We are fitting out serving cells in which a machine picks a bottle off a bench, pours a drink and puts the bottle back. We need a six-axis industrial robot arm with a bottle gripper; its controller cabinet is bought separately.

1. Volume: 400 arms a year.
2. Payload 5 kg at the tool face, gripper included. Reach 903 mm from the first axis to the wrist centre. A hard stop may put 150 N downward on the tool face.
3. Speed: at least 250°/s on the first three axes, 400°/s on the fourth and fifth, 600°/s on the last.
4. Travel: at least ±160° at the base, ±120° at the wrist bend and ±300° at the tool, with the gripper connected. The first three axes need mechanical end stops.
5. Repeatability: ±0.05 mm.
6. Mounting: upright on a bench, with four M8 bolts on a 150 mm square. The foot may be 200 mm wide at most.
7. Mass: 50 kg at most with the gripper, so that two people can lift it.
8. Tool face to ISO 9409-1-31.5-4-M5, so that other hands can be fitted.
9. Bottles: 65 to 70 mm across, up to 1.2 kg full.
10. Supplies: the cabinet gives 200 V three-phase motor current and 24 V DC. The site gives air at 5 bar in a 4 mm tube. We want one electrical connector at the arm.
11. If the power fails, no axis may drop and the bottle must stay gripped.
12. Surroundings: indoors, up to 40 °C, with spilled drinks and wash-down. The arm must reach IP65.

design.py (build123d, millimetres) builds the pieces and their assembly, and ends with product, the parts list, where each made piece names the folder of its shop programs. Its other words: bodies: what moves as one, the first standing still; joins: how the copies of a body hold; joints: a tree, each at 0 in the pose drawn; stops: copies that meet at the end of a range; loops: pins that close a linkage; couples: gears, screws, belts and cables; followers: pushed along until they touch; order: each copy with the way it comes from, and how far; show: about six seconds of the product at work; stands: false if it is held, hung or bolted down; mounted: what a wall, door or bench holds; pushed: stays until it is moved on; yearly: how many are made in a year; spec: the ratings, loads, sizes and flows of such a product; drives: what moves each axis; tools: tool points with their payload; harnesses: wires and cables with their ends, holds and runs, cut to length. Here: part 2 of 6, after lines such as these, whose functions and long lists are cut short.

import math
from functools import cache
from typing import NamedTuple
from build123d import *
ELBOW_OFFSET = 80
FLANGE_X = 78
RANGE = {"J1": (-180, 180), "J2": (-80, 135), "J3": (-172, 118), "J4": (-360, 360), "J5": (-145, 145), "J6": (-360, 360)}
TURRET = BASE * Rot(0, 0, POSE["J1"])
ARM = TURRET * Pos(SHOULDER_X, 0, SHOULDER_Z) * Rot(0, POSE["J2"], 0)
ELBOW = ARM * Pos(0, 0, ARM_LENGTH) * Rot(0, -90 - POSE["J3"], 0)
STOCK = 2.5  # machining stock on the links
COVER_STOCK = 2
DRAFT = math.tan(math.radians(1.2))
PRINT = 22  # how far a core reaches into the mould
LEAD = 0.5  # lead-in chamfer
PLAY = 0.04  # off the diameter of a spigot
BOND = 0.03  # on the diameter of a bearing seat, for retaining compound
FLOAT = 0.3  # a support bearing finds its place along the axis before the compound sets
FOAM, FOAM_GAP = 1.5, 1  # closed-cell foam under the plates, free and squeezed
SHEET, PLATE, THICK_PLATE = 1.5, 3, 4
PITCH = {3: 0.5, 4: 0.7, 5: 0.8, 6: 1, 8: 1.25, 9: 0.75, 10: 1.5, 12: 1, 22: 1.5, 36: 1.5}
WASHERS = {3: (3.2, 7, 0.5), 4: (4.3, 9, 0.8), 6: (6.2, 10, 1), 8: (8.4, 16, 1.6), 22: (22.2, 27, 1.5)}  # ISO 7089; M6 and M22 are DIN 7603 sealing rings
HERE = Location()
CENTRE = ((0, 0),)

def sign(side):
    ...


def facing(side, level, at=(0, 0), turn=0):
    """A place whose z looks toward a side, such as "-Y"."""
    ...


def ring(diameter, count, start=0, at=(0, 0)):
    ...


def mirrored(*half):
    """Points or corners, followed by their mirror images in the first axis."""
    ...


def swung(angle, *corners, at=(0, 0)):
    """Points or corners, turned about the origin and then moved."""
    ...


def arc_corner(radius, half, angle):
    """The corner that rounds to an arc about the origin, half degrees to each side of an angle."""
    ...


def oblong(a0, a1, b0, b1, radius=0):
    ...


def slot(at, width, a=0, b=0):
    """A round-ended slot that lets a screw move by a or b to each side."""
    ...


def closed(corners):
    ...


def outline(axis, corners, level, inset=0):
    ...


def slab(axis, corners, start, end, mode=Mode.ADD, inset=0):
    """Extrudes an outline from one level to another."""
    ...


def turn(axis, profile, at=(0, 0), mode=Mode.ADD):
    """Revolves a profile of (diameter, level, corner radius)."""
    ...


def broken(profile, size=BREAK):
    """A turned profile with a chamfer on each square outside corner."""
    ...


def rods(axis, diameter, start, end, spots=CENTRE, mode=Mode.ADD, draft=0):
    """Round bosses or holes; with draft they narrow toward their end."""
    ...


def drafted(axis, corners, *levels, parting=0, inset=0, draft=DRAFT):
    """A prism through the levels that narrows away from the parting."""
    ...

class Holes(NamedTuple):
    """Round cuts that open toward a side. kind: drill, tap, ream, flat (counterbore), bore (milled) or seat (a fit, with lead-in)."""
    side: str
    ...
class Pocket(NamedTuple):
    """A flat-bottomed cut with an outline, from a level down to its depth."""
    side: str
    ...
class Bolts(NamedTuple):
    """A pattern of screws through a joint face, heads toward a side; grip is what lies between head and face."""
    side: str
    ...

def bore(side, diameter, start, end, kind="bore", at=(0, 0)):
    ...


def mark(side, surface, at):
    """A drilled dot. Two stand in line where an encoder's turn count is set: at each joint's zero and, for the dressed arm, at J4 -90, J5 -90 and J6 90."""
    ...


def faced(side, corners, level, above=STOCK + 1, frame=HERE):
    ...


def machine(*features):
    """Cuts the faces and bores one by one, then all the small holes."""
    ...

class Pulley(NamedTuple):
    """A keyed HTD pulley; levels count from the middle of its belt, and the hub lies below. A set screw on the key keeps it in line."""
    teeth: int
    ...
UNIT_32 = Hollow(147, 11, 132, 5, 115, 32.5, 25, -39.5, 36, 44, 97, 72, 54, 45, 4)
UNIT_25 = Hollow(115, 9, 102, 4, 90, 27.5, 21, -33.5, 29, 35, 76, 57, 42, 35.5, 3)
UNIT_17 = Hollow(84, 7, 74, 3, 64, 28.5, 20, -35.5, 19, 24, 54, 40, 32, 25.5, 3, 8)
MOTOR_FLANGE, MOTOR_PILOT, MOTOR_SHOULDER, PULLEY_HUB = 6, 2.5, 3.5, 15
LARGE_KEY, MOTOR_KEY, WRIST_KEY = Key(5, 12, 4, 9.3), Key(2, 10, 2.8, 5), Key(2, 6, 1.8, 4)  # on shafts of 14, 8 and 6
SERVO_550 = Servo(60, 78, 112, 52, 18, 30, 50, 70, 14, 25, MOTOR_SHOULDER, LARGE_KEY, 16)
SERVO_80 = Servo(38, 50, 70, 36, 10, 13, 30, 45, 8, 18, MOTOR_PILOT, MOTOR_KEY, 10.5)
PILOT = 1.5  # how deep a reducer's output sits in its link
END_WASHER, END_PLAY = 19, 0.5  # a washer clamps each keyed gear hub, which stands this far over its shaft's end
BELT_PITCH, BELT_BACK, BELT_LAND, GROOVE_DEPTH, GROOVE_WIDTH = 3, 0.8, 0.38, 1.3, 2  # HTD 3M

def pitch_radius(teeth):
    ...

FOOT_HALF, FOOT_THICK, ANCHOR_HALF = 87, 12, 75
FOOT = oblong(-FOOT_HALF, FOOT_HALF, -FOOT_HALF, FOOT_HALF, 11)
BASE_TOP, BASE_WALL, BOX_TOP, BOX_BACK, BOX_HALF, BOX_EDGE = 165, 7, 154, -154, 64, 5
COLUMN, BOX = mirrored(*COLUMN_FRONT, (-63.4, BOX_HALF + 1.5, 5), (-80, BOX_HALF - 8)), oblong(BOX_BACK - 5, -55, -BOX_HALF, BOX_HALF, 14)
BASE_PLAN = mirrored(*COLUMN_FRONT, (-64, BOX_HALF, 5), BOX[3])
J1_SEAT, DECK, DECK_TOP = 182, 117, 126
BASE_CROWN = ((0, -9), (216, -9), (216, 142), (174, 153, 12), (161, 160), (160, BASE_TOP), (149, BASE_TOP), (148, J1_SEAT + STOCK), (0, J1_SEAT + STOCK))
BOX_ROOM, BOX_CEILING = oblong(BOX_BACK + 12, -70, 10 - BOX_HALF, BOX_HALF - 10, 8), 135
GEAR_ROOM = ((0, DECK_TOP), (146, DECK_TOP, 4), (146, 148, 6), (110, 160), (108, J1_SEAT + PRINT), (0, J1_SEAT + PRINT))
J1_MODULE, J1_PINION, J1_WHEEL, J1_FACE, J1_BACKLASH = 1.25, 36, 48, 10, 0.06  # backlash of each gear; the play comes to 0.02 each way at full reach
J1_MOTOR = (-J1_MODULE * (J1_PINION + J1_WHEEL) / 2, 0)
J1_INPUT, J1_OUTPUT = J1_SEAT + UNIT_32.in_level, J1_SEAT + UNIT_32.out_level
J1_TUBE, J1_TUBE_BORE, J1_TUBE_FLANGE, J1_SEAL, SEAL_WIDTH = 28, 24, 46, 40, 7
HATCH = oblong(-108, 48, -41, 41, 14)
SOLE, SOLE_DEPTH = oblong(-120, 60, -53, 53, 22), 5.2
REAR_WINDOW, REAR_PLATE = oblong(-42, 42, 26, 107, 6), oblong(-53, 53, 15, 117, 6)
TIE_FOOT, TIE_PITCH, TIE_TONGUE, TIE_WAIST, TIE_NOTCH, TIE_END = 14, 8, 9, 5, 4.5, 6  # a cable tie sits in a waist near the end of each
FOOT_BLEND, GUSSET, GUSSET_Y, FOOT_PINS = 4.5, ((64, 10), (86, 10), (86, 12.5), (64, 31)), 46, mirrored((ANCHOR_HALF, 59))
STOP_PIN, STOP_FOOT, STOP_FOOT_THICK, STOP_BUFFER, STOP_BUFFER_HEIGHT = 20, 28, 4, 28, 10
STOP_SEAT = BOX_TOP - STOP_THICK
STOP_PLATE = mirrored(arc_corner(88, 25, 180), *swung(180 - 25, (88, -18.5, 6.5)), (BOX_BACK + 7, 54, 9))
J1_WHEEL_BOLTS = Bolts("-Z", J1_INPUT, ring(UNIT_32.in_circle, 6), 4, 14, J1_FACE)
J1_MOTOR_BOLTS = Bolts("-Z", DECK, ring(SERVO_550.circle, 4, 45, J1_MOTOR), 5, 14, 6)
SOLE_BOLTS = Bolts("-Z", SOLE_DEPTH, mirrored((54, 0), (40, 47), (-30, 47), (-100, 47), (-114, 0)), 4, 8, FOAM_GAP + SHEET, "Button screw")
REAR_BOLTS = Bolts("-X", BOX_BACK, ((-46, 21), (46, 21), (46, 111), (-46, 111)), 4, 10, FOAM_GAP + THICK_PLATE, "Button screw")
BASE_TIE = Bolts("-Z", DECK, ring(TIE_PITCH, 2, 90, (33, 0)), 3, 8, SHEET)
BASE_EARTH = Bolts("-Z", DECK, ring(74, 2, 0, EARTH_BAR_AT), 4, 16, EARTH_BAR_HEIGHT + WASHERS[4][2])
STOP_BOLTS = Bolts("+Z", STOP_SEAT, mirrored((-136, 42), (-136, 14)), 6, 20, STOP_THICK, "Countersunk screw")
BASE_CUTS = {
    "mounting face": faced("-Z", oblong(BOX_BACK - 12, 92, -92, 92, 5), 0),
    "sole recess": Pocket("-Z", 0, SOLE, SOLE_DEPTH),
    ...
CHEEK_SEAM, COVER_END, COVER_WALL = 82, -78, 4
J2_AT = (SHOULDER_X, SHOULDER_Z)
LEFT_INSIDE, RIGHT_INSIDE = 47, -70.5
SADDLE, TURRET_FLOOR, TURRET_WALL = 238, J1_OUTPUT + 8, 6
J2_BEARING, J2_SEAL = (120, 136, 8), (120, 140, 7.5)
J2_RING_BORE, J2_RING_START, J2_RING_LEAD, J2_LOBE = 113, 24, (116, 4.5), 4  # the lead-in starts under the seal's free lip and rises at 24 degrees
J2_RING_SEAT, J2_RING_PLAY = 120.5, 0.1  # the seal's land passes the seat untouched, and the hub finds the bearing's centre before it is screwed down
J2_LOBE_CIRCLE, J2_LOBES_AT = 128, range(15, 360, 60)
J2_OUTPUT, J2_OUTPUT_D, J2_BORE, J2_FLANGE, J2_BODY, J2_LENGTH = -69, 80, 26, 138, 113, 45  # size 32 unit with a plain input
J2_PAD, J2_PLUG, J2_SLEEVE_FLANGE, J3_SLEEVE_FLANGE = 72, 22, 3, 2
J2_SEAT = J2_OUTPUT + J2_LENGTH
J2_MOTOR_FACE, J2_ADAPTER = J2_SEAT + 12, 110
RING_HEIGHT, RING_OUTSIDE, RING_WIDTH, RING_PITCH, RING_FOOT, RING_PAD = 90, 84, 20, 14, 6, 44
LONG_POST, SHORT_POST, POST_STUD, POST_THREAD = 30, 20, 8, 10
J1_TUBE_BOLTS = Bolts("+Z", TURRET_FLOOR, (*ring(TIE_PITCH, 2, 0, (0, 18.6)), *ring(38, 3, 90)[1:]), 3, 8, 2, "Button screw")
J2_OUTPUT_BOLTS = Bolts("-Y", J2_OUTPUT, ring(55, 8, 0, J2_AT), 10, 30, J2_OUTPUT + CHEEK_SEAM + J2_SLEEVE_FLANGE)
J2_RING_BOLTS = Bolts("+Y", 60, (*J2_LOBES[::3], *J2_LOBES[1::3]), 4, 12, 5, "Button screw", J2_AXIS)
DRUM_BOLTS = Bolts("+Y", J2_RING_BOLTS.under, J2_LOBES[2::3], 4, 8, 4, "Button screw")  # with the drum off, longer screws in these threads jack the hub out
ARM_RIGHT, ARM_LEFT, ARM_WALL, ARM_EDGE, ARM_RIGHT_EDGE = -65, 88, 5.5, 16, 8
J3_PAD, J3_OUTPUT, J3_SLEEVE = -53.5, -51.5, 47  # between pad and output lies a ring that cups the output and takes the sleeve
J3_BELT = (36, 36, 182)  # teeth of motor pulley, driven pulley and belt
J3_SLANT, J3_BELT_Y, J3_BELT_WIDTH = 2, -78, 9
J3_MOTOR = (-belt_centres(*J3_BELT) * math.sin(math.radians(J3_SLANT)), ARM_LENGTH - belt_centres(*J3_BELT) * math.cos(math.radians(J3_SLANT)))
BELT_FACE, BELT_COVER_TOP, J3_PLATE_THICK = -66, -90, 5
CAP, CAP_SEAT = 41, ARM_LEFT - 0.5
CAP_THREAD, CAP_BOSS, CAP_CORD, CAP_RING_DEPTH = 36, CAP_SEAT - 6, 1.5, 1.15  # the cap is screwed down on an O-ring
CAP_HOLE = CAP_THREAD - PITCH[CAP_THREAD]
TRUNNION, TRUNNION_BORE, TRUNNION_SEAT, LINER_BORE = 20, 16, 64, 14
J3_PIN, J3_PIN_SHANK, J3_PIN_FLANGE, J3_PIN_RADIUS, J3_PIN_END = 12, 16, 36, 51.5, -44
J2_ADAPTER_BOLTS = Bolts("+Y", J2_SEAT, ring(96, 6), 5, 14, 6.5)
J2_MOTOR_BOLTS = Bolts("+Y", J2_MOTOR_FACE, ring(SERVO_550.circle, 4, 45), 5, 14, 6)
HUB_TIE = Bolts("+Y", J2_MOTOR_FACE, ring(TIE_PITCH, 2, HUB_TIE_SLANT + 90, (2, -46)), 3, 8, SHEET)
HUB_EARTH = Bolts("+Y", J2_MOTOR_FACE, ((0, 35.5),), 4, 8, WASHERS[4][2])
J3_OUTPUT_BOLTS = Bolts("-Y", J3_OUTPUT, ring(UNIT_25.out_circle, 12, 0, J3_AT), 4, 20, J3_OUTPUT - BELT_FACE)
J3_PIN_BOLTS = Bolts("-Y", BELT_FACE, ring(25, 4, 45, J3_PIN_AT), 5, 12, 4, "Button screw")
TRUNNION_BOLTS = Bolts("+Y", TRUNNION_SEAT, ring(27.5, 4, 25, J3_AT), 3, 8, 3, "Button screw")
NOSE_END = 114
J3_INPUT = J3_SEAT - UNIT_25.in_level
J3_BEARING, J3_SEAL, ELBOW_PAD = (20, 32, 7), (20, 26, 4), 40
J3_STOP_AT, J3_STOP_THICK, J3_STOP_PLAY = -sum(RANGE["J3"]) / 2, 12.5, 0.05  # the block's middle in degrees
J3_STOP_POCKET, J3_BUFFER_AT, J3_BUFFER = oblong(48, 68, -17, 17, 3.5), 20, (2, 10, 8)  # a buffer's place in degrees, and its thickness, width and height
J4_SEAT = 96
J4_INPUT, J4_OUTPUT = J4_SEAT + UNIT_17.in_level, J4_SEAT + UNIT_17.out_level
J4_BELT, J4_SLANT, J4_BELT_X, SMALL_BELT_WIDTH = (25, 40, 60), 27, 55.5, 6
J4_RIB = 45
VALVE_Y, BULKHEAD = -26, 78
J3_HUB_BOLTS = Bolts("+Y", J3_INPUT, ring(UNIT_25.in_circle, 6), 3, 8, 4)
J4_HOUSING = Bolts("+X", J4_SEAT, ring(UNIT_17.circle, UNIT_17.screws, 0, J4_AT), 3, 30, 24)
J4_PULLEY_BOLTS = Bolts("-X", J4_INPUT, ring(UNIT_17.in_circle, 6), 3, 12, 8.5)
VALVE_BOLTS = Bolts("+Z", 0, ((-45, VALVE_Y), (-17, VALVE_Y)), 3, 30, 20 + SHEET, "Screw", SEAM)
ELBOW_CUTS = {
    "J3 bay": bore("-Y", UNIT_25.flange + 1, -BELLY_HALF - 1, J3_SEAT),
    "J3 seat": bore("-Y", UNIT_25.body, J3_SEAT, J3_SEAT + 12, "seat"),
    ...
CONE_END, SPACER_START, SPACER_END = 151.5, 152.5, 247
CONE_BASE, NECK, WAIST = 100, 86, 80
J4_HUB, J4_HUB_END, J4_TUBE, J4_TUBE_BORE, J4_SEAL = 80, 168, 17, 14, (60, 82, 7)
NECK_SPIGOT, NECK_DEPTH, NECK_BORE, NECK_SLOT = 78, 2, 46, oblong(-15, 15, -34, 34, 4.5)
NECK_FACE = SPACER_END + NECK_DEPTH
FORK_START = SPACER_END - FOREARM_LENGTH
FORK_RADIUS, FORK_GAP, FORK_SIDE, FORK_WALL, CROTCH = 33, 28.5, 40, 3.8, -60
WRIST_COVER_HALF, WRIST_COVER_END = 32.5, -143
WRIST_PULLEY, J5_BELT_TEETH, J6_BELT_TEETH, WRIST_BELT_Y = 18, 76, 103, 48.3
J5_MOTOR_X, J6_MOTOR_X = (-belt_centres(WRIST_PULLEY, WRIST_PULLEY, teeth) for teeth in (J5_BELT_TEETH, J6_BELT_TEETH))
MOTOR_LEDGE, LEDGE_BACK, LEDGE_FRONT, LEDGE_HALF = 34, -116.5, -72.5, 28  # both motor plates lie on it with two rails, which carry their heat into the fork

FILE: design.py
FORK_WINDOW = ((-66.5, -20.6, 5), (-66.5, 20.6, 5), (-81.5, 20.6, 2), (-81.5, 26.5, 2), (-92.5, 26.5, 2), (-92.5, 20.6, 2), (-137, 20.6, 6), (-137, -20.6, 6))
PLUG_LID, PLUG_WINDOW, PLUG_SEAT = oblong(-149, -79, -26, 26, 6), oblong(-142, -86, -18.5, 18.5, 6.5), 39  # over the plugs of both wrist motors
FORK_TAIL_WALL = mirrored((50, 50), (MOTOR_LEDGE, 50), (MOTOR_LEDGE, 20.8), (37.5, 20.8))  # under the cover's tail, round the J6 motor plate
# The window's mouth is milled to size round the motor plates, and a T-slot cutter clears the tail wall over the ends of the J6 motor
FORK_MOUTH = oblong(-138.5, -66, -21, 21, 5)
TAIL_CUTTER, TAIL_CUTTER_WIDTH, TAIL_CUTTER_X, TAIL_SWEEP = 36, 4, -134, 7
# size 14 units, levels from the output face
MINI_FLANGE, MINI_CIRCLE, MINI_BODY, MINI_OUTPUT, MINI_SEAT, MINI_LENGTH, MINI_SHAFT = 52, 46, 40, 30, 17.5, 28, 6
MINI_CUP, MINI_CUP_START, MINI_CUP_END = 35.6, 9, 25.5  # the flexspline
MINI_COLLAR, MINI_COLLAR_OUT = 8, 0.3  # the input shaft's shoulder, and how far it stands out of the housing
J5_OUTPUT, J6_OUTPUT, J5_CIRCLE, J6_CIRCLE, J6_PIN = 16, 58, 23, 14, 4
J5_SEAT, J6_SEAT = J5_OUTPUT + MINI_SEAT, J6_OUTPUT - MINI_LENGTH
BARREL, BARREL_HALF, WRIST_NECK, WRIST_NECK_END, WRIST_NOSE_END = 59, 28, 56, 40, 54
WRIST_SIDE = 88  # each side is faced out past the end of the neck, which swings between the cheeks
J5_BEARING, J5_SEAL, BEVEL_BEARING, BEVEL_SEAL = (25, 37, 7), (30, 37, 4), (6, 13, 5), (6, 12, 4)
J5_BEARING_Y = J5_SEAL[2] + LEAD - BARREL_HALF
MITRE_MODULE, MITRE_TEETH, MITRE_FACE, MITRE_BACK, MITRE_HUB, MITRE_BACKLASH = 0.8, 20, 3.7, 18, 12, 0.06

J4_OUTPUT_BOLTS = Bolts("+X", J4_OUTPUT, ring(UNIT_17.out_circle, 12), 3, 12, 8)
J4_TUBE_BOLTS = Bolts("+X", J4_OUTPUT_BOLTS.under, ring(23, 2), 3, 8, 3, "Button screw")
SPACER_BOLTS = Bolts("-X", J4_HUB_END, ring(72, 6, 30), 4, 16, 7)
FOREARM_TIE = Bolts("+X", NECK_FACE, ring(TIE_PITCH, 2, 0, (-6, -28)), 3, 8, SHEET)
FOREARM_EARTH = Bolts("+X", NECK_FACE, ((8, -28),), 4, 8, WASHERS[4][2])
NECK_BOLTS = Bolts("+X", FORK_START + NECK_DEPTH, mirrored((23, 16), (-23, 16)), 5, 16, 7)
CROTCH_PLUGS = Bolts("+X", CROTCH + 2.5, NECK_BOLTS.spots, 8, 8, 0, "Set screw")  # they close the holes through which a driver reaches the neck screws
PLUG_LID_BOLTS = Bolts("+Z", PLUG_SEAT, mirrored((-84.5, 21.5), (-143.5, 21.5)), 3, 6, FOAM_GAP + SHEET, "Button screw")
J5_HOUSING = Bolts("+Y", J5_SEAT, ring(MINI_CIRCLE, 6), 3, 12, 7.5)
CARRIER_BOLTS = Bolts("-Y", -J5_SEAT, J5_HOUSING.spots, 3, 10, 5.5)
LEDGE_BOLTS = Bolts("+Y", MOTOR_LEDGE, mirrored((LEDGE_BACK + 19.5, 24), (LEDGE_BACK + 6.5, 24)), 3, 10, PLATE + WASHERS[3][2], "Button screw")
WRIST_MOTOR_BOLTS = Bolts("+Y", MOTOR_LEDGE, ring(SERVO_80.circle, 4, 45), 3, 8, PLATE, "Countersunk screw")
WRIST_COVER_BOLTS = Bolts("+Y", FORK_SIDE, mirrored((-20, 27.5), (-69, 27.5), (-121, 24.5)), 3, 10, 4.5)
J5_OUTPUT_BOLTS = Bolts("-Y", J5_OUTPUT, ring(J5_CIRCLE, 6, 30), 4, 8, 3.5)
J6_HOUSING = Bolts("+X", J6_SEAT, ring(MINI_CIRCLE, 6, 30), 3, 20, 14.5)
WRIST_PLUG_SLANT = 27
WRIST_PLUGS = Bolts("+Z", 28.5, ((0, 5), (0, -11)), 4, 4, 0, "Set screw", Rot(0, WRIST_PLUG_SLANT, 0))
OTHER_SIDE = Rot(180, 0, 0)
FORK_SIDE_CUTS = {
    "cover face": faced("+Y", oblong(WRIST_COVER_END - 1, 44, -46, 46, 10.5), FORK_SIDE, 5),
    "flange pocket": bore("+Y", MINI_FLANGE + 0.6, FORK_SIDE, J5_SEAT),
    "unit seat": bore("+Y", MINI_BODY, J5_SEAT, FORK_GAP - STOCK - 1, "seat"),
    "mouth": Pocket("+Y", FORK_SIDE, FORK_MOUTH, FORK_SIDE - MOTOR_LEDGE),
    "tail relief": Pocket("+Y", FORK_TAIL_WALL[3][0], slot((TAIL_CUTTER_X, 0), TAIL_CUTTER, b=TAIL_SWEEP), TAIL_CUTTER_WIDTH),
    "ledge": Pocket("+Y", FORK_SIDE, oblong(LEDGE_BACK, LEDGE_FRONT, -LEDGE_HALF, LEDGE_HALF, 3.5), FORK_SIDE - MOTOR_LEDGE),
    "unit threads": J5_HOUSING.tapped, "ledge threads": LEDGE_BOLTS.tapped._replace(depth=10), "cover threads": WRIST_COVER_BOLTS.tapped,
}
FORK_CUTS = {
    "neck face": bore("-X", NECK + 6, FORK_START - STOCK - 1, FORK_START),
    "neck seat": bore("-X", NECK_SPIGOT, FORK_START, NECK_BOLTS.face, "seat"),
    "neck way": bore("-X", NECK_BORE, NECK_BOLTS.face, NECK_BOLTS.under + STOCK + 1),
    "screw face": bore("+X", 66, NECK_BOLTS.under + STOCK + 1, NECK_BOLTS.under),
    "neck slot": Pocket("-X", NECK_BOLTS.face, NECK_SLOT, NECK_BOLTS.grip + STOCK + LEAD),
    "neck holes": NECK_BOLTS.clear._replace(side="-X", level=NECK_BOLTS.face),
    "driver holes": CROTCH_PLUGS.tapped._replace(level=CROTCH + 5, depth=17),
    "lid face": faced("+Z", oblong(PLUG_LID[0][0] - 2, -70, -36, 36, 6.5), PLUG_SEAT, 5),
    "plug window": Pocket("+Z", PLUG_SEAT, PLUG_WINDOW, 10), "lid threads": PLUG_LID_BOLTS.tapped, "zero mark": mark("-Z", -32.3, (0, -FORK_GAP - 3.5)),
    "gap": Pocket("+Z", 34, oblong(CROTCH, 44, -FORK_GAP, FORK_GAP, 8.5), 68),
}
WRIST_CUTS = {
    "left face": bore("+Y", WRIST_SIDE, BARREL_HALF + STOCK + 1, BARREL_HALF),
    "unit room": bore("+Y", MINI_BODY + 1.5, BARREL_HALF, J5_OUTPUT + 1),
    "output seat": bore("+Y", MINI_OUTPUT, J5_OUTPUT + 1, J5_OUTPUT, "seat"),
    "right face": bore("-Y", WRIST_SIDE, -BARREL_HALF - STOCK - 1, -BARREL_HALF),
    "bearing seat": bore("-Y", J5_BEARING[1] + BOND, -BARREL_HALF, J5_BEARING_Y + J5_BEARING[2] + FLOAT, "seat"),
    "gear room": bore("-Y", 33, J5_BEARING_Y + J5_BEARING[2] + FLOAT, J5_OUTPUT_BOLTS.under),
    "output holes": J5_OUTPUT_BOLTS.clear._replace(side="+Y", level=J5_OUTPUT),
    "neck face": bore("+X", WRIST_NECK + 4, WRIST_NECK_END + STOCK + 2, WRIST_NECK_END),
    "J6 seat": bore("+X", MINI_FLANGE, WRIST_NECK_END, J6_SEAT, "seat"),
    "gear way": bore("+X", 20, J6_SEAT, 10),
    "J6 threads": J6_HOUSING.tapped, "zero mark": mark("-Z", -29, (0, 3 - BARREL_HALF)),
    "grease faces": WRIST_PLUGS.sunk(6, 4), "grease threads": WRIST_PLUGS.tapped, "grease ways": Holes("+Z", 24, WRIST_PLUGS.spots, 3.3, 9, "drill", WRIST_PLUGS.frame),
}


# ---------------------------------------------------------------- turned pieces: profiles of (diameter, level), and what is cut after turning
J1_GEAR_LOW = J1_INPUT - J1_FACE
J1_WHEEL_TIP, J1_PINION_TIP = (J1_MODULE * (teeth + 2) for teeth in (J1_WHEEL, J1_PINION))
J1_WHEEL_PROFILE = broken(((30, J1_GEAR_LOW), (J1_WHEEL_TIP, J1_GEAR_LOW), (J1_WHEEL_TIP, J1_INPUT), (UNIT_32.bore - PLAY, J1_INPUT),
                           (UNIT_32.bore - PLAY, J1_INPUT + 4), (30, J1_INPUT + 4)))
J1_WHEEL_CUTS = {"screw holes": J1_WHEEL_BOLTS.clear}
PINION_LOW, PINION_TOP = J1_GEAR_LOW - DECK, J1_INPUT - DECK
J1_PINION_PROFILE = broken(((SERVO_550.shaft, MOTOR_SHOULDER), (26, MOTOR_SHOULDER), (26, PINION_LOW), (J1_PINION_TIP, PINION_LOW), (J1_PINION_TIP, PINION_TOP),
                            (SERVO_550.shaft, PINION_TOP)))
J1_TUBE_END = DECK + 1
J1_TUBE_PROFILE = broken(((J1_TUBE_BORE, J1_TUBE_END, 1), (26.6, J1_TUBE_END), (J1_TUBE - PLAY, J1_TUBE_END + 3), (J1_TUBE - PLAY, TURRET_FLOOR), (J1_TUBE_FLANGE, TURRET_FLOOR),
                          (J1_TUBE_FLANGE, J1_TUBE_BOLTS.under), (J1_TUBE_BORE, J1_TUBE_BOLTS.under, 1.5)))
J1_TUBE_CUTS = {"screw holes": J1_TUBE_BOLTS.clear}
J2_ROOM = 82  # the bore of the J2 unit's input side
J2_ADAPTER_PROFILE = broken(((SERVO_550.pilot, J2_SEAT - PILOT), (J2_ROOM - PLAY, J2_SEAT - PILOT), (J2_ROOM - PLAY, J2_SEAT), (J2_ADAPTER, J2_SEAT),
                             (J2_ADAPTER, J2_MOTOR_FACE), (SERVO_550.pilot, J2_MOTOR_FACE)))
J2_ADAPTER_CUTS = {"counterbores": J2_ADAPTER_BOLTS.sunk(9.5, J2_MOTOR_FACE - J2_ADAPTER_BOLTS.under), "screw holes": J2_ADAPTER_BOLTS.clear,
                   "motor threads": J2_MOTOR_BOLTS.tapped._replace(depth=16), "bracket thread": HUB_TIE.tapped, "earth thread": HUB_EARTH.tapped}
J2_RING_OUTSIDE = J2_BEARING[0] - BOND
J2_RING_PROFILE = broken(((J2_RING_BORE, J2_RING_START), (J2_RING_LEAD[0], J2_RING_START), (J2_RING_OUTSIDE, J2_RING_START + J2_RING_LEAD[1], 1), (J2_RING_OUTSIDE, LEFT_INSIDE - 1, 0),
                          (J2_RING_SEAT - J2_RING_PLAY, LEFT_INSIDE, 0), (J2_RING_SEAT - J2_RING_PLAY, J2_RING_BOLTS.face),
                          (J2_LOBE_CIRCLE + 2 * J2_LOBE + 1, J2_RING_BOLTS.face), (J2_LOBE_CIRCLE + 2 * J2_LOBE + 1, J2_RING_BOLTS.under), (J2_RING_BORE, J2_RING_BOLTS.under)))
J2_RING_RIM = J2_RING_SEAT / 2 + 0.4  # six lobes stand out from it, and pass between the bosses of the shoulder cover
J2_RING_FLANGE = tuple(corner for angle in J2_LOBES_AT for corner in (*swung(angle - 12, (J2_RING_RIM, 5.5, 6)), *swung(angle, (J2_LOBE_CIRCLE / 2 + 2 * J2_LOBE, 0, J2_LOBE)),
                                                                      *swung(angle + 12, (J2_RING_RIM, -5.5, 6)), arc_corner(J2_RING_RIM, 18, angle + 30)))
J2_RING_CUTS = {"screw holes": J2_RING_BOLTS._replace(frame=HERE).clear, "jacking threads": DRUM_BOLTS.tapped._replace(depth=7)}
J2_PORT, J2_SLEEVE_END = J2_PLUG - PITCH[J2_PLUG], J2_OUTPUT + 6
J2_SLEEVE_PROFILE = broken(((J2_PORT, J2_OUTPUT_BOLTS.under), (J2_PAD, J2_OUTPUT_BOLTS.under), (J2_PAD, -CHEEK_SEAM), (J2_BORE - PLAY / 2, -CHEEK_SEAM),
                            (J2_BORE - PLAY / 2, J2_SLEEVE_END), (J2_PORT, J2_SLEEVE_END)), LEAD)  # its plug closes the reducer's grease room
J2_SLEEVE_CUTS = {"screw holes": J2_OUTPUT_BOLTS.clear._replace(depth=J2_SLEEVE_FLANGE + LEAD), "plug thread": Holes("-Y", J2_OUTPUT_BOLTS.under, (J2_AT,), J2_PLUG, 16, "tap")}
J3_SLEEVE_SEAT, J3_SLEEVE_END = BELT_FACE + J3_SLEEVE_FLANGE, J3_OUTPUT - 0.2
J3_SLEEVE_PROFILE = broken(((38, BELT_FACE), (64.5, BELT_FACE), (64.5, J3_SLEEVE_SEAT), (J3_SLEEVE - PLAY / 2, J3_SLEEVE_SEAT), (J3_SLEEVE - PLAY / 2, J3_SLEEVE_END),
                            (38, J3_SLEEVE_END)))
J3_RING_PROFILE = broken(((J3_SLEEVE, J3_PAD), (80, J3_PAD), (80, J3_OUTPUT + PILOT), (UNIT_25.output, J3_OUTPUT + PILOT), (UNIT_25.output, J3_OUTPUT), (J3_SLEEVE, J3_OUTPUT, 0)))
J3_RING_CUTS = {"screw holes": J3_OUTPUT_BOLTS._replace(grip=J3_OUTPUT - J3_PAD).clear}
J3_SLEEVE_CUTS = {"screw holes": J3_OUTPUT_BOLTS.clear._replace(depth=J3_SLEEVE_FLANGE + LEAD)}
STOP_SOLE, STOP_COLLAR = STOP_SEAT - BASE_CUTS["stop groove"].depth, BOX_TOP + 1
STOP_TOP = STOP_COLLAR + STOP_BUFFER_HEIGHT
STOP_PIN_PROFILE = broken(((0, STOP_SOLE), (STOP_FOOT, STOP_SOLE), (STOP_FOOT, STOP_SOLE + STOP_FOOT_THICK), (STOP_PIN, STOP_SOLE + STOP_FOOT_THICK, LEAD), (STOP_PIN, STOP_TOP),
                           (0, STOP_TOP)))
J3_PIN_PROFILE = broken(((0, J3_PIN_BOLTS.under), (J3_PIN_FLANGE, J3_PIN_BOLTS.under), (J3_PIN_FLANGE, BELT_FACE), (J3_PIN_SHANK - PLAY / 2, BELT_FACE), (J3_PIN_SHANK - PLAY / 2, J3_PAD - LEAD),
                         (J3_PIN, J3_PAD - LEAD, 1), (J3_PIN, J3_PIN_END), (0, J3_PIN_END)))
J3_PIN_CUTS = {"screw holes": J3_PIN_BOLTS.clear}
J3_SHAFT, J3_HUB_START, J3_SHAFT_END = 14, J3_INPUT - 14, J3_HUB_BOLTS.under - END_PLAY
J3_HUB_PROFILE = broken(((J3_SHAFT, J3_HUB_START), (UNIT_25.bore - PLAY, J3_HUB_START), (UNIT_25.bore - PLAY, J3_INPUT), (UNIT_25.input, J3_INPUT),
                         (UNIT_25.input, J3_HUB_BOLTS.under), (J3_SHAFT, J3_HUB_BOLTS.under)))
J3_HUB_CUTS = {"screw holes": J3_HUB_BOLTS.clear._replace(side="+Z")}
# a fixed cup keeps the harness off the spinning hub; the end washer passes its hole
GUARD_PROFILE = ((END_WASHER + 1.5, J3_INPUT + 8), (45, J3_INPUT + 8, 1.5), (45, J3_INPUT - 4), (48, J3_INPUT - 4), (48, J3_INPUT + 9.5, 3), (END_WASHER + 1.5, J3_INPUT + 10.7, 1))
J3_SHAFT_PROFILE = broken(((0, -85), (J3_SHAFT - PLAY, -85), (J3_SHAFT - PLAY, -71.5), (18, -71.5), (18, -50), (UNIT_25.bore - PLAY, -50), (UNIT_25.bore - PLAY, -40),
                           (18, -40), (18, J3_HUB_START), (J3_SHAFT - PLAY, J3_HUB_START), (J3_SHAFT - PLAY, J3_SHAFT_END), (0, J3_SHAFT_END)))
J3_END_BOLT = Bolts("+Y", J3_SHAFT_END, CENTRE, 5, 12, END_PLAY + PLATE, "Button screw")
MOTOR_END_BOLT = J3_END_BOLT._replace(side="+Z", face=SERVO_550.shaft_length)
J3_KEY_Y = J3_SHAFT_END - 9
J3_SHAFT_CUTS = {"hub keyway": LARGE_KEY.in_shaft(J3_KEY_Y)._replace(frame=facing("+Y", 0)),
                 "pulley keyway": LARGE_KEY._replace(length=LARGE_KEY.length + 4).in_shaft(J3_BELT_Y - 2)._replace(frame=facing("+Y", 0)), "end thread": J3_END_BOLT.tapped}
TRUNNION_PROFILE = broken(((TRUNNION_BORE, ELBOW_PAD - 2), (TRUNNION - 2, ELBOW_PAD - 2), (TRUNNION - BOND, ELBOW_PAD), (TRUNNION - BOND, TRUNNION_SEAT), (CAP_HOLE - 0.6, TRUNNION_SEAT),
                           (CAP_HOLE - 0.6, TRUNNION_BOLTS.under), (TRUNNION_BORE, TRUNNION_BOLTS.under)))
TRUNNION_CUTS = {"screw holes": TRUNNION_BOLTS.clear}
LINER, LINER_START, LINER_END = TRUNNION_BORE + 2 * PLAY, ELBOW_PAD - 3, TRUNNION_BOLTS.under + 1.2  # keeps the harness off the steel

LINER_PROFILE = broken(((LINER_BORE, LINER_START + 3, 5), (LINER_BORE + 1, LINER_START), (LINER, LINER_START), (LINER, TRUNNION_BOLTS.under), (21.5, TRUNNION_BOLTS.under), (21.5, LINER_END),
                        (LINER_BORE, LINER_END, 2)))
CAP_END, CAP_RELIEF = CAP_BOSS, PITCH[CAP_THREAD]
CAP_GROOVE = (CAP_THREAD - 2, CAP_THREAD, CAP_SEAT - CAP_RELIEF, CAP_SEAT)
CAP_MALE = bore("-Y", CAP_THREAD, CAP_END, CAP_SEAT - CAP_RELIEF)
CAP_CUTS = {f"spanner hole {side}": Holes(side, sign(side) * CAP / 2, ((0, CAP_SEAT + 1.5),), 1.6, 2) for side in ("+Z", "-Z")}
CAP_PROFILE = broken(((0, CAP_SEAT), (30, CAP_SEAT), (30, CAP_END, 1.5), (CAP_THREAD, CAP_END), (CAP_THREAD, CAP_SEAT), (CAP, CAP_SEAT, 0), (CAP, ARM_LEFT + 3, 1.5), (0, ARM_LEFT + 3)), LEAD)
J4_PULLEY_TIP, J4_PULLEY_END = 2 * (pitch_radius(J4_BELT[1]) - BELT_LAND), J4_INPUT - 1.5
J4_PULLEY_PROFILE = broken(((UNIT_17.bore, J4_PULLEY_BOLTS.under), (J4_PULLEY_TIP, J4_PULLEY_BOLTS.under), (J4_PULLEY_TIP, J4_PULLEY_END), (41, J4_PULLEY_END),
                            (41, J4_INPUT + 3), (UNIT_17.input, J4_INPUT + 3), (UNIT_17.input, J4_INPUT), (UNIT_17.bore, J4_INPUT)))
J4_PULLEY_CUTS = {"screw holes": J4_PULLEY_BOLTS.clear}
J4_GROOVE = J4_PULLEY_TIP / 2 - GROOVE_DEPTH + GROOVE_WIDTH / 2  # centre of a groove's round bottom
J4_FLOOR, J4_COLLAR = J4_OUTPUT_BOLTS.under, 32
J4_HUB_PROFILE = broken(((J4_TUBE, J4_OUTPUT + 2), (27, J4_OUTPUT + 2), (27, J4_OUTPUT), (UNIT_17.output, J4_OUTPUT), (UNIT_17.output, J4_OUTPUT - PILOT),
                         (J4_SEAL[0] - 2, J4_OUTPUT - PILOT), (J4_SEAL[0] - PLAY, J4_OUTPUT + PILOT), (J4_SEAL[0] - PLAY, SPACER_BOLTS.under, 2), (J4_HUB - PLAY, SPACER_BOLTS.under),
                         (J4_HUB - PLAY, J4_HUB_END), (50, J4_HUB_END), (50, J4_FLOOR), (J4_TUBE, J4_FLOOR)))
J4_HUB_CUTS = {"screw holes": J4_OUTPUT_BOLTS.clear._replace(side="-X", level=J4_OUTPUT), "flange holes": SPACER_BOLTS.clear._replace(side="+X", level=J4_HUB_END),
               "tube threads": J4_TUBE_BOLTS.tapped._replace(side="-X", level=J4_OUTPUT + 2, depth=8)}
J4_TUBE_START = J4_RIB + 2
J4_TUBE_PROFILE = broken(((J4_TUBE_BORE, J4_TUBE_START), (J4_TUBE - 0.2, J4_TUBE_START), (J4_TUBE - 0.2, J4_FLOOR), (J4_COLLAR, J4_FLOOR),
                          (J4_COLLAR, J4_TUBE_BOLTS.under), (J4_TUBE_BORE, J4_TUBE_BOLTS.under)))
J4_TUBE_CUTS = {"screw holes": J4_TUBE_BOLTS.clear}
CONE_START, CONE_SHOULDER, CONE_SPIGOT = J4_SEAT + UNIT_17.flange_thick, NOSE_END + 0.1, ELBOW_CUTS["J4 bay"].d - 2 * PLAY
CONE_PROFILE = broken(((UNIT_17.body + 1, CONE_START), (CONE_SPIGOT, CONE_START), (CONE_SPIGOT, CONE_SHOULDER), (CONE_BASE, CONE_SHOULDER), (CONE_BASE, 124, 30), (NECK + 1, CONE_END),
                       (J4_SEAL[1], CONE_END), (J4_SEAL[1], CONE_END - J4_SEAL[2]), (UNIT_17.body + 1, CONE_END - J4_SEAL[2])))
CONE_RING_X, CONE_RING_PAD = 135, 43
CONE_RING_BOLTS = Bolts("+Z", CONE_RING_PAD + SHORT_POST, ring(2 * RING_PITCH, 2, 90, (CONE_RING_X, 0)), 5, 14, RING_FOOT)
CONE_BOLTS = J4_HOUSING._replace(spots=tuple((y, z - ELBOW_OFFSET) for y, z in J4_HOUSING.spots))
CONE_CUTS = {"counterbores": CONE_BOLTS.sunk(6, CONE_END - CONE_BOLTS.under), "screw holes": CONE_BOLTS.clear._replace(side="-X", level=CONE_START),
             "post faces": Holes("+Z", CONE_RING_PAD + 5, CONE_RING_BOLTS.spots, 10, 5, "flat"), "post threads": Holes("+Z", CONE_RING_PAD, CONE_RING_BOLTS.spots, CONE_RING_BOLTS.size, 9.5, "tap"),
             "zero mark": mark("+Z", 44.3, (CONE_END - 3.5, 0))}
SPACER_SHOULDER, SPACER_WALL, SPACER_BORE = SPACER_END - 0.1, NECK_FACE - 10, 64  # hub and fork are each clamped on an inner face
SPACER_PROFILE = broken(((J4_HUB, SPACER_START), (NECK, SPACER_START), (NECK, 166, 40), (WAIST, 190, 100), (WAIST, 213, 20), (NECK, 226, 10), (NECK, SPACER_SHOULDER),
                         (NECK_SPIGOT - PLAY, SPACER_SHOULDER), (NECK_SPIGOT - PLAY, NECK_FACE), (NECK_BORE, NECK_FACE, 1), (NECK_BORE, SPACER_WALL, 1), (SPACER_BORE, SPACER_WALL),
                         (SPACER_BORE, J4_HUB_END), (J4_HUB, J4_HUB_END)))
SPACER_CUTS = {"hub threads": SPACER_BOLTS.tapped, "fork threads": NECK_BOLTS.tapped._replace(level=NECK_FACE, depth=12), "bracket threads": FOREARM_TIE.tapped._replace(depth=12),
               "earth thread": FOREARM_EARTH.tapped._replace(depth=12), "zero mark": mark("-Z", -NECK / 2, (SPACER_START + 3, 0)), "square mark": mark("+Y", NECK / 2, (SPACER_START + 3, 0))}
CARRIER_TIP, CARRIER_END, CARRIER_BORE = -MITRE_BACK - 3, -J5_OUTPUT - MINI_LENGTH, BEVEL_BEARING[1] + BOND
CARRIER_NOSE, BEVEL_SEAL_Y = J5_BEARING_Y + J5_BEARING[2], CARRIER_TIP - BEVEL_BEARING[2] - LEAD - BEVEL_SEAL[2]
CARRIER_PROFILE = broken(((CARRIER_BORE, CARRIER_END), (18, CARRIER_END), (18, CARRIER_BOLTS.under), (MINI_FLANGE, CARRIER_BOLTS.under), (MINI_FLANGE, -J5_SEAT), (MINI_BODY - PLAY, -J5_SEAT),
                          (MINI_BODY - PLAY, -FORK_GAP - 0.5), (J5_SEAL[0] - PLAY, -FORK_GAP - 0.5), (J5_SEAL[0] - PLAY, J5_BEARING_Y - 1), (28, J5_BEARING_Y), (J5_BEARING[0] - BOND, J5_BEARING_Y),
                          (J5_BEARING[0] - BOND, CARRIER_NOSE), (17, CARRIER_NOSE), (17, CARRIER_TIP), (CARRIER_BORE, CARRIER_TIP), (CARRIER_BORE, CARRIER_TIP - BEVEL_BEARING[2]),
                          (BEVEL_SEAL[1], CARRIER_TIP - BEVEL_BEARING[2]), (BEVEL_SEAL[1], BEVEL_SEAL_Y), (11, BEVEL_SEAL_Y), (11, CARRIER_END + BEVEL_BEARING[2]),
                          (CARRIER_BORE, CARRIER_END + BEVEL_BEARING[2])))
CARRIER_CUTS = {"screw holes": CARRIER_BOLTS.clear, "jacking threads": Holes("-Y", CARRIER_BOLTS.under, ring(MINI_CIRCLE, 3, 30), 3, 7, "tap")}
MITRE_TIP, MITRE_KEY_AT, WRIST_SHAFT_END = 8, 14.2, WRIST_BELT_Y + 4  # from the wrist's centre
MITRE_SCREW = Bolts("+X", WRIST_KEY.top + 3, ((0, MITRE_KEY_AT),), 3, 3, 0, "Set screw")
MITRE_THREAD = Holes("+X", MITRE_HUB / 2, MITRE_SCREW.spots, 3, MITRE_HUB / 2 - WRIST_KEY.top, "flat")
MITRE_SHIM = (MINI_SHAFT, 12, 0.2)  # DIN 988; chosen to set the backlash. Through it and a spacer the J6 input's shoulder takes the tooth thrust
MITRE_SEAT, MITRE_STOP, MITRE_SPACER_BORE = MITRE_BACK + MITRE_SHIM[2], J6_SEAT - MINI_COLLAR_OUT, MINI_SHAFT + 0.1
MITRE_SPACER_PROFILE = broken(((MITRE_SPACER_BORE, MITRE_SEAT, 0), (10, MITRE_SEAT), (10, MITRE_STOP), (MITRE_SPACER_BORE, MITRE_STOP, 0)))
BEVEL_SHAFT_PROFILE = broken(((0, -WRIST_SHAFT_END), (MINI_SHAFT - BOND, -WRIST_SHAFT_END), (MINI_SHAFT - BOND, CARRIER_TIP), (8, CARRIER_TIP), (8, -MITRE_BACK),
                              (MINI_SHAFT - PLAY / 2, -MITRE_BACK), (MINI_SHAFT - PLAY / 2, -MITRE_TIP), (0, -MITRE_TIP)))
BEVEL_SHAFT_CUTS = {name: WRIST_KEY.in_shaft(level)._replace(frame=facing("-Y", 0)) for name, level in (("gear keyway", MITRE_KEY_AT), ("pulley keyway", WRIST_BELT_Y))}
NOSE_START = J6_OUTPUT - MINI_SEAT
NOSE_PROFILE = broken(((MINI_BODY, NOSE_START), (WRIST_NECK, NOSE_START), (WRIST_NECK, 46, 4), (47, WRIST_NOSE_END, 2), (MINI_BODY, WRIST_NOSE_END)))
NOSE_CUTS = {"counterbores": J6_HOUSING.sunk(6.5, WRIST_NOSE_END - J6_HOUSING.under), "screw holes": J6_HOUSING.clear._replace(depth=5),
             "zero mark": mark("+X", WRIST_NOSE_END, (22.2, 0))}
NOSE_DOTS = (mark("-Y", -WRIST_NECK / 2, (NOSE_START + 2.5, 0)), mark("+Z", WRIST_NECK / 2, (NOSE_START + 2.5, 0)))  # the first meets the fork's mark at J5 -90
FLANGE, FLANGE_RECESS, FLANGE_CIRCLE, FLANGE_PIN, FLANGE_SEAT = 40, 20, 31.5, 5, J6_OUTPUT - FLANGE_X  # ISO 9409-1-31.5-4-M5
FLANGE_BOLTS = Bolts("+X", FLANGE_SEAT, ring(J6_CIRCLE, 6), 3, 10, 5.5)
FLANGE_PINS = Holes("-X", FLANGE_SEAT, ring(J5_CIRCLE, 2, 90), J6_PIN, J6_PIN + LEAD, "ream")  # they carry the torque of J6
FLANGE_PROFILE = broken(((0, FLANGE_SEAT), (MINI_OUTPUT, FLANGE_SEAT), (MINI_OUTPUT, FLANGE_SEAT - PILOT), (FLANGE - PLAY / 2, FLANGE_SEAT - PILOT), (FLANGE - PLAY / 2, 0),
                         (FLANGE_RECESS, 0), (FLANGE_RECESS, FLANGE_BOLTS.under), (0, FLANGE_BOLTS.under)))

# ---------------------------------------------------------------- plates
REAR_INSIDE, REAR_OUTSIDE = BOX_BACK - FOAM_GAP, REAR_BOLTS.under
SOCKET_Z, AIR_INLET, VENT, RELIEF, UNION, UNION_OUT, UNION_IN = 50, (-31, 90), (-3, 90), (20, 90), 12, 12, 16
MODULE, MODULE_BACK = 14.7, 12  # the socket's frame has three module places: two for the phases, one for the signals
POWER_MODULE, SIGNAL_MODULE = -MODULE / 2, MODULE
SOCKET_BOLTS = Bolts("-X", REAR_OUTSIDE, tuple((y, SOCKET_Z + z) for y, z in mirrored((41.5, 16), (-41.5, 16))), 4, 8, 4)  # size 10B housing, 83 x 32
BOARD_AT, BOARD_LENGTH, BOARD_WIDTH, BOARD_THICK, BOARD_POST, CLINCH = (9, 88), 62, 34, 1.6, 12, 4.2
BOARD_HOLES, CELL_AT = ((-26, -7), (26, -7)), 7.6
HOLDER_HOLES = ((23.25, CELL_AT - 6), (-23.25, CELL_AT + 6))  # Keystone 2460 holder for an AA cell
BOARD_OUTLINE = oblong(-BOARD_LENGTH / 2, BOARD_LENGTH / 2, -BOARD_WIDTH / 2, BOARD_WIDTH / 2, 3)
BOARD_BOLTS = Bolts("+X", REAR_OUTSIDE + BOARD_POST, tuple((BOARD_AT[0] + y, BOARD_AT[1] + z) for y, z in BOARD_HOLES), 3, 6, BOARD_THICK, "Button screw")
REAR_PLATE_CUTS = {"socket window": Pocket("-X", REAR_OUTSIDE, oblong(-30, 30, SOCKET_Z - 17.5, SOCKET_Z + 17.5, 2), THICK_PLATE), "screw holes": REAR_BOLTS.clear}
REAR_PLATE_HOLES = (SOCKET_BOLTS.tapped, Holes("-X", REAR_OUTSIDE, (AIR_INLET, VENT, RELIEF), UNION, THICK_PLATE + 3, "tap"), Holes("-X", REAR_OUTSIDE, BOARD_BOLTS.spots, CLINCH, THICK_PLATE + 1, "ream"))
TENSION, WRIST_TENSION = 1.5, 1  # how far a belt's motor slides each way
J3_PLATE = tuple((J3_MOTOR[0] + x, J3_MOTOR[1] + z, r) for x, z, r in
                 mirrored((33, 31, 4), (31.5, 49, 6), (17.5, 49, 3), (13.5, 38, 3), (-13.5, 38, 3), (-17.5, 49, 3), (-31.5, 49, 6), (-33, 31, 4)))
J4_PLATE = ((-36, 73, 4), (-2, 62, 4), (-2, 23, 4), (39, 23, 4), (39, 66, 4), (36, 74, 4), (36, 96, 4), (-36, 96, 4))
PLATE_HALF, CAP_ROOM = 19.7, SERVO_80.cap / 2 + 1  # the wrist plates' rails pass the encoder of the other motor
J6_SLIDE = 12  # the J6 motor goes in by the J5 motor's place, and its plate slides this far under the tail wall
RAIL_BACK, RAIL_FRONT, J6_RAIL_FRONT, RAIL_HALF = LEDGE_BACK + WRIST_TENSION, LEDGE_FRONT - WRIST_TENSION, LEDGE_FRONT - WRIST_TENSION - J6_SLIDE, LEDGE_HALF - 0.3
J5_PLATE = mirrored((J5_MOTOR_X + PLATE_HALF, PLATE_HALF, 4), (RAIL_FRONT, PLATE_HALF, 1), (RAIL_FRONT, RAIL_HALF, 3.5), (RAIL_BACK, RAIL_HALF, 3.5), (RAIL_BACK, CAP_ROOM, 1),
                    (J5_MOTOR_X - PLATE_HALF - 0.5, 11, 6))
J6_PLATE = mirrored((J6_MOTOR_X - PLATE_HALF, PLATE_HALF, 4), (RAIL_BACK, PLATE_HALF, 1), (RAIL_BACK, RAIL_HALF, 3.5), (J6_RAIL_FRONT, RAIL_HALF, 3.5), (J6_RAIL_FRONT, CAP_ROOM, 1),
                    (J6_MOTOR_X + PLATE_HALF + 0.5, CAP_ROOM, 16))
J3_OVERRUN = 0.3  # degrees from each end of the range to the buffer
J3_PIN_STOPS = 180 - (RANGE["J3"][1] - RANGE["J3"][0]) / 2 - J3_OVERRUN  # degrees from the block's middle to the pin where it meets a buffer
J3_BUFFER_FACE = J3_PIN_RADIUS * math.sin(math.radians(J3_PIN_STOPS - J3_BUFFER_AT)) - J3_PIN / 2
J3_BUFFER_SEAT, J3_BUFFER_INSIDE = J3_BUFFER_FACE - J3_BUFFER[0], UNIT_25.body / 2 + 0.7
J3_STOP_BACK, J3_STOP_HALF = (size - J3_STOP_PLAY for size in J3_STOP_POCKET[2][:2])
J3_HORN = swung(J3_BUFFER_AT, (J3_BUFFER_INSIDE, J3_BUFFER_SEAT, LEAD), (J3_BUFFER_INSIDE + J3_BUFFER[1] + FLOAT, J3_BUFFER_SEAT, LEAD))  # its end carries a buffer
J3_STOP = mirrored(arc_corner(J3_BUFFER_INSIDE, J3_BUFFER_AT, 0), *J3_HORN, (53.4, J3_STOP_HALF, 3), (J3_STOP_BACK, J3_STOP_HALF, 4))
J3_STOP_RELIEFS = Holes("-Z", 0, mirrored(*ring(UNIT_25.circle, 1, 180 / UNIT_25.screws)), 8, 4.5, "flat")  # room for two heads of the reducer's screws
# The shelf on the valve carries the plug pairs of the wrist harness, and its tongue holds that harness on the J4 axis
SHELF_KNEE, SHELF_BACK, SHELF_FRONT, SHELF_TIE_X, SHELF_TIES = -39.5, -37, 31, -32, (-12, 27)
SHELF = ((SHELF_BACK, -19, 1), (-50, -19, 2), (-50, -33, 2), (-8, -33, 2), (2, -22, 2), (SHELF_FRONT, -22, 3), (SHELF_FRONT, 34, 3), (SHELF_BACK, 34, 2))

# ---------------------------------------------------------------- pulleys and air
# only the motors' pulleys have flanges, so a slack belt slides on the driven one from the side
J3_MOTOR_PULLEY, J3_PULLEY = Pulley(J3_BELT[0], 14, 13, 0, 4, LARGE_KEY, True), Pulley(J3_BELT[1], 14, 13, 0, 4, LARGE_KEY, False)
J4_MOTOR_PULLEY, WRIST_MOTOR_PULLEY = (Pulley(teeth, 8, 8, 6, 3, MOTOR_KEY, True) for teeth in (J4_BELT[0], WRIST_PULLEY))
WRIST_SHAFT_PULLEY = Pulley(WRIST_PULLEY, MINI_SHAFT, 8, 0, 3, WRIST_KEY, False)
HOSE, SUPPLY_HOSE, FITTING_HEIGHT = 4, 3, 16.7
VALVE_FACE, VALVE_TOP, VALVE_PLUG = VALVE_Y + 8, VALVE_BOLTS.under - SHEET, (-7, 10)
VALVE = oblong(-61, -1, VALVE_Y - 8, VALVE_FACE, 1)
VALVE_PORTS = {"P": (-46, 5), "A": (-55, 5), "B": (-37, 5)}

# ---------------------------------------------------------------- gripper
HAND_THICK, HAND_HALF, HAND_TOP, HAND_LOW, HAND_REACH, HAND_CORNER = 4, 22.5, 40, -44, 66, 5
END_BRACKET_AT, END_BRACKET, END_BRACKET_THICK, END_BALL = (55, 86), 44, 7, HAND_LOW - 24
END_TURN, END_GRIPS, OUTLET_LEVEL, OUTLET_SLANT = -128, mirrored((-8, -5)), 7, 40  # the hoses are gripped in its floor, and leave through its wall toward the gripper
HAND_LEG = ((2 * HAND_THICK, -HAND_HALF), *((*p, HAND_CORNER) for p in ((HAND_REACH, -HAND_HALF), (HAND_REACH, 106), (44, 106), (44, HAND_HALF))), (2 * HAND_THICK, HAND_HALF))
GRIPPER_BACK, GRIPPER_FRONT, GRIPPER_HALF, GRIPPER_Z, JAW_STROKE = 44, 68, 32, HAND_LOW - 11, 12
JAW_FACE, FINGER_END, FINGER_INSIDE, FINGER_OUTSIDE, FINGER_HEIGHT = 76, 168, 44, 55, 18
PAD, PAD_THICK, PAD_RIBS = oblong(91, 142, -9, 9, 1.5), 4, (-3, 3)
HAND_BOLTS = Bolts("+X", 0, ring(FLANGE_CIRCLE, 4, 45), 5, 10, HAND_THICK, "Button screw")
HAND_PIN = Holes("+X", HAND_THICK, ((0, FLANGE_CIRCLE / 2),), FLANGE_PIN, 10, "ream")
FLANGE_CUTS = {"screw holes": FLANGE_BOLTS.clear, "tool threads": HAND_BOLTS.tapped, "pin hole": HAND_PIN._replace(level=0, depth=7), "drive pin holes": FLANGE_PINS,
               "zero mark": mark("-Y", -FLANGE / 2, (FLANGE_SEAT + 2, 0)), "square mark": mark("+Z", FLANGE / 2, (FLANGE_SEAT + 2, 0))}
GRIPPER_BOLTS = Bolts("+Z", HAND_LOW, mirrored((50, 16)), 4, 10, HAND_THICK)
END_BRACKET_BOLTS = Bolts("+Z", HAND_LOW, ring(28, 2, 90, END_BRACKET_AT), 4, 10, HAND_THICK, "Button screw")
FINGER_BOLTS = Bolts("+X", JAW_FACE, ((19, 0), (29, 0)), 4, 16, 10)
FINGER = ((JAW_FACE, 14), (FINGER_BOLTS.under, 14, 2), (FINGER_BOLTS.under, FINGER_INSIDE, 4.5), (150, FINGER_INSIDE, 6), (158, FINGER_INSIDE - PAD_THICK, 4),
          (FINGER_END, FINGER_INSIDE - PAD_THICK, 2), (FINGER_END, 49, 3), (140, FINGER_OUTSIDE, 30), (JAW_FACE, FINGER_OUTSIDE, 6))
GRIPPER_PORTS = Holes("-X", GRIPPER_BACK, ((16, -50), (27, -50)), 5, 5, "flat")
FITTING_AXIS, FITTING_REACH, FITTING_SLANT = 7, 14, 70  # swivel elbows: the tube's height over the face, its mouth, and how far it points down

# ---------------------------------------------------------------- outside cable carrier: a chain of ball-jointed links
# a link is a shell: its spherical nose swivels under the lip of the link before it, 26 degrees each way; levels count from the sphere's centre
LINK_PITCH, LINK_RIM, LINK_NOSE, LINK_SHOULDER, LINK_LIP, LINK_WALL, LINK_GAP = 14.5, 43, -10.5, 3.7, 8.5, 1, 0.3
LINK_BALL, LINK_STEM, LINK_SOCKET, LINK_THROAT, LINK_PLAY, LINK_MOUTH = 8, 3.6, 11, -2.3, 0.2, (-2, 16)
LINK_SPOKE, SPOKE_TIES = ((4.8, 0.8), (19, -8.8), (18, -10.2), (4.8, -1.6)), mirrored((3.2, -7, -2))
RING_BORE, RING_FLARE = 44, 8  # the carrier glides and turns in a trumpet-mouthed bore
LINK_TWIST, MOUTH_START, MOUTH_LINKS, TIE_START = -3.1, 4, 3, 9  # each link is turned on the next; the hoses enter by open links and are tied, so far past the last ring
J6_UNWOUND = 210  # with J4 and J5 at zero, the dress is then not wound round the forearm
MOUTH_SLANT = 40  # of the hoses to the carrier, at their first tie
LOOSE_END = (-114, 92, 12)
# each span from the bench to the hand: its free links, and the points that it passes, in a frame
SPANS = ((16, TURRET, ((-114, 93, 29), (-104, 101, 145), (-73, 119, 202))),
         (20, TURRET, ((-30, 123, 210), (32, 141, 240), (94, 158, 279), (159, 130, 362))),
         (10, ARM, ((-3, 102, 187), (-12, 107, 216))),
         (40, ELBOW, ((-25, 136, -74), (31, 156, -43), (105, 168, -56), (147, 168, -40), (165, 165, -7), (143, 146, 74), (95, 96, 141), (82, 64, 163), (79, 44, 171), (92, 15, 182))),
         (50, ELBOW, ((190, -22, 169), (202, -66, 153), (208, -93, 158), (250, -174, 94), (299, -187, 16), (330, -155, -57), (340, -134, -88), (343, -62, -112), (314, 54, -74))))


# ---------------------------------------------------------------- cast links: the outer body with its stock, the cores, the finished piece
@cache
def base_body():
    with BuildPart() as blend:
        rows = [(FOOT_THICK - 0.4 + FOOT_BLEND * (1 - math.cos(a)), FOOT_BLEND * (math.sin(a) - 1) + 0.6) for a in map(math.radians, (10, 28, 45, 62, 80))]
        add(Solid.make_loft([outline("Z", BASE_PLAN, *row) for row in rows]))
        slab("Z", FOOT, 0, 2 * FOOT_THICK, Mode.INTERSECT, 0.6)
    with BuildPart() as box:
        add(drafted("Z", BOX, -STOCK, BOX_TOP))
        fillet(box.edges().group_by(Axis.Z)[-1], BOX_EDGE)
    with BuildPart() as body:
        add(drafted("Z", COLUMN, -STOCK, J1_SEAT + 5))
        turn("Z", BASE_CROWN, mode=Mode.INTERSECT)
        add(box.part)
        add(drafted("Z", FOOT, -STOCK, FOOT_THICK, parting=-STOCK))
        add(blend.part)
        for y in (GUSSET_Y, -GUSSET_Y):
            add(Solid.make_loft([Wire.make_polygon([(x, y + side * (3 - DRAFT * z), z) for x, z in GUSSET]) for side in (1, -1)], ruled=True))
        add(drafted("Z", STOP_PLATE, STOP_SEAT + COVER_STOCK, BASE_TOP, parting=BASE_TOP, inset=COVER_STOCK), mode=Mode.SUBTRACT)
    return body.part


@cache
def base_cores():
    with BuildPart() as attic:
        add(drafted("Z", BOX_ROOM, DECK - 6, BOX_CEILING, parting=DECK - 6))
        rods("Z", 176, DECK - 6, BOX_CEILING, mode=Mode.SUBTRACT)
        slab("Y", oblong(BOX_BACK, STOP_BOLTS.spots[0][0] + 7, DECK_TOP, BOX_TOP, 4), -70, 70, Mode.SUBTRACT)  # a beam takes the stop's screws
    with BuildPart() as room:
        add(Solid.make_loft([outline("Z", BASE_PLAN, z, BASE_WALL + DRAFT * z + edge) for z, edge in ((13, 3), (16, 0), (DECK - 2, 0), (DECK + 1, 3))], ruled=True))
        slab("X", oblong(-70, 70, 0, BOX_TOP), BOX_BACK - 12, BOX_BACK + 11, Mode.SUBTRACT)  # the rear wall takes the plate's screws
        add(attic.part)
        slab("Z", BASE_CUTS["deck"].corners, DECK - STOCK, DECK_TOP, Mode.SUBTRACT, 1)
        rods("Z", 11, 0, SOLE_DEPTH + 12, SOLE_BOLTS.spots, Mode.SUBTRACT)
        add(drafted("Z", HATCH, -STOCK - PRINT, -STOCK, 20, parting=-STOCK))
        slab("X", REAR_WINDOW, BOX_BACK + 12, BOX_BACK - 12)
        add(drafted("Z", oblong(BOX_BACK - PRINT, BOX_BACK - COVER_STOCK, -50, 50), -STOCK, 112, parting=-STOCK))
    with BuildPart() as gears:
        turn("Z", GEAR_ROOM)
        turn("Z", ((0, DECK_TOP), (56, DECK_TOP, 2), (54, 150, 8), (0, 150)), J1_MOTOR)
        for bolts in (J1_MOTOR_BOLTS, BASE_TIE, BASE_EARTH):  # no thread opens into the grease
            rods("Z", 11, DECK, DECK_TOP + 5, bolts.spots, Mode.SUBTRACT)
    return room.part, gears.part


def casting(body, cores, *cuts):
    with BuildPart() as link:
        add(body)
        for core in cores:
            add(core, mode=Mode.SUBTRACT)
        machine(*cuts)
    return link.part


def make_base():
    return casting(base_body(), base_cores(), *BASE_CUTS.values())


def egg(level, nose, length, tail):
    """The outline of a cheek: nose and tail circles joined by two flank arcs."""
    apart, flank = length - tail, 1.5 * length + nose
    u = ((flank - tail) ** 2 - (flank - nose) ** 2 - apart ** 2) / (2 * apart)
    centre = Vector(u, -math.sqrt((flank - nose) ** 2 - u * u))
    first, last = (-centre).normalized(), (Vector(-apart, 0) - centre).normalized()
    upper = [centre + way * flank + Vector(0, 0, level) for way in (first, (first + last).normalized(), last)]
    lower = [Vector(p.X, -p.Y, level) for p in upper[::-1]]
    return closed([[lower[2], Vector(nose, 0, level), upper[0]], upper, [upper[2], Vector(-length, 0, level), lower[0]], lower])


def swell(place, height, foot, top):
    """Rises smoothly from nothing at its foot to its height."""
    share = min(max((place - foot) / (top - foot), 0), 1)
    return height * share ** 2 * (3 - 2 * share)
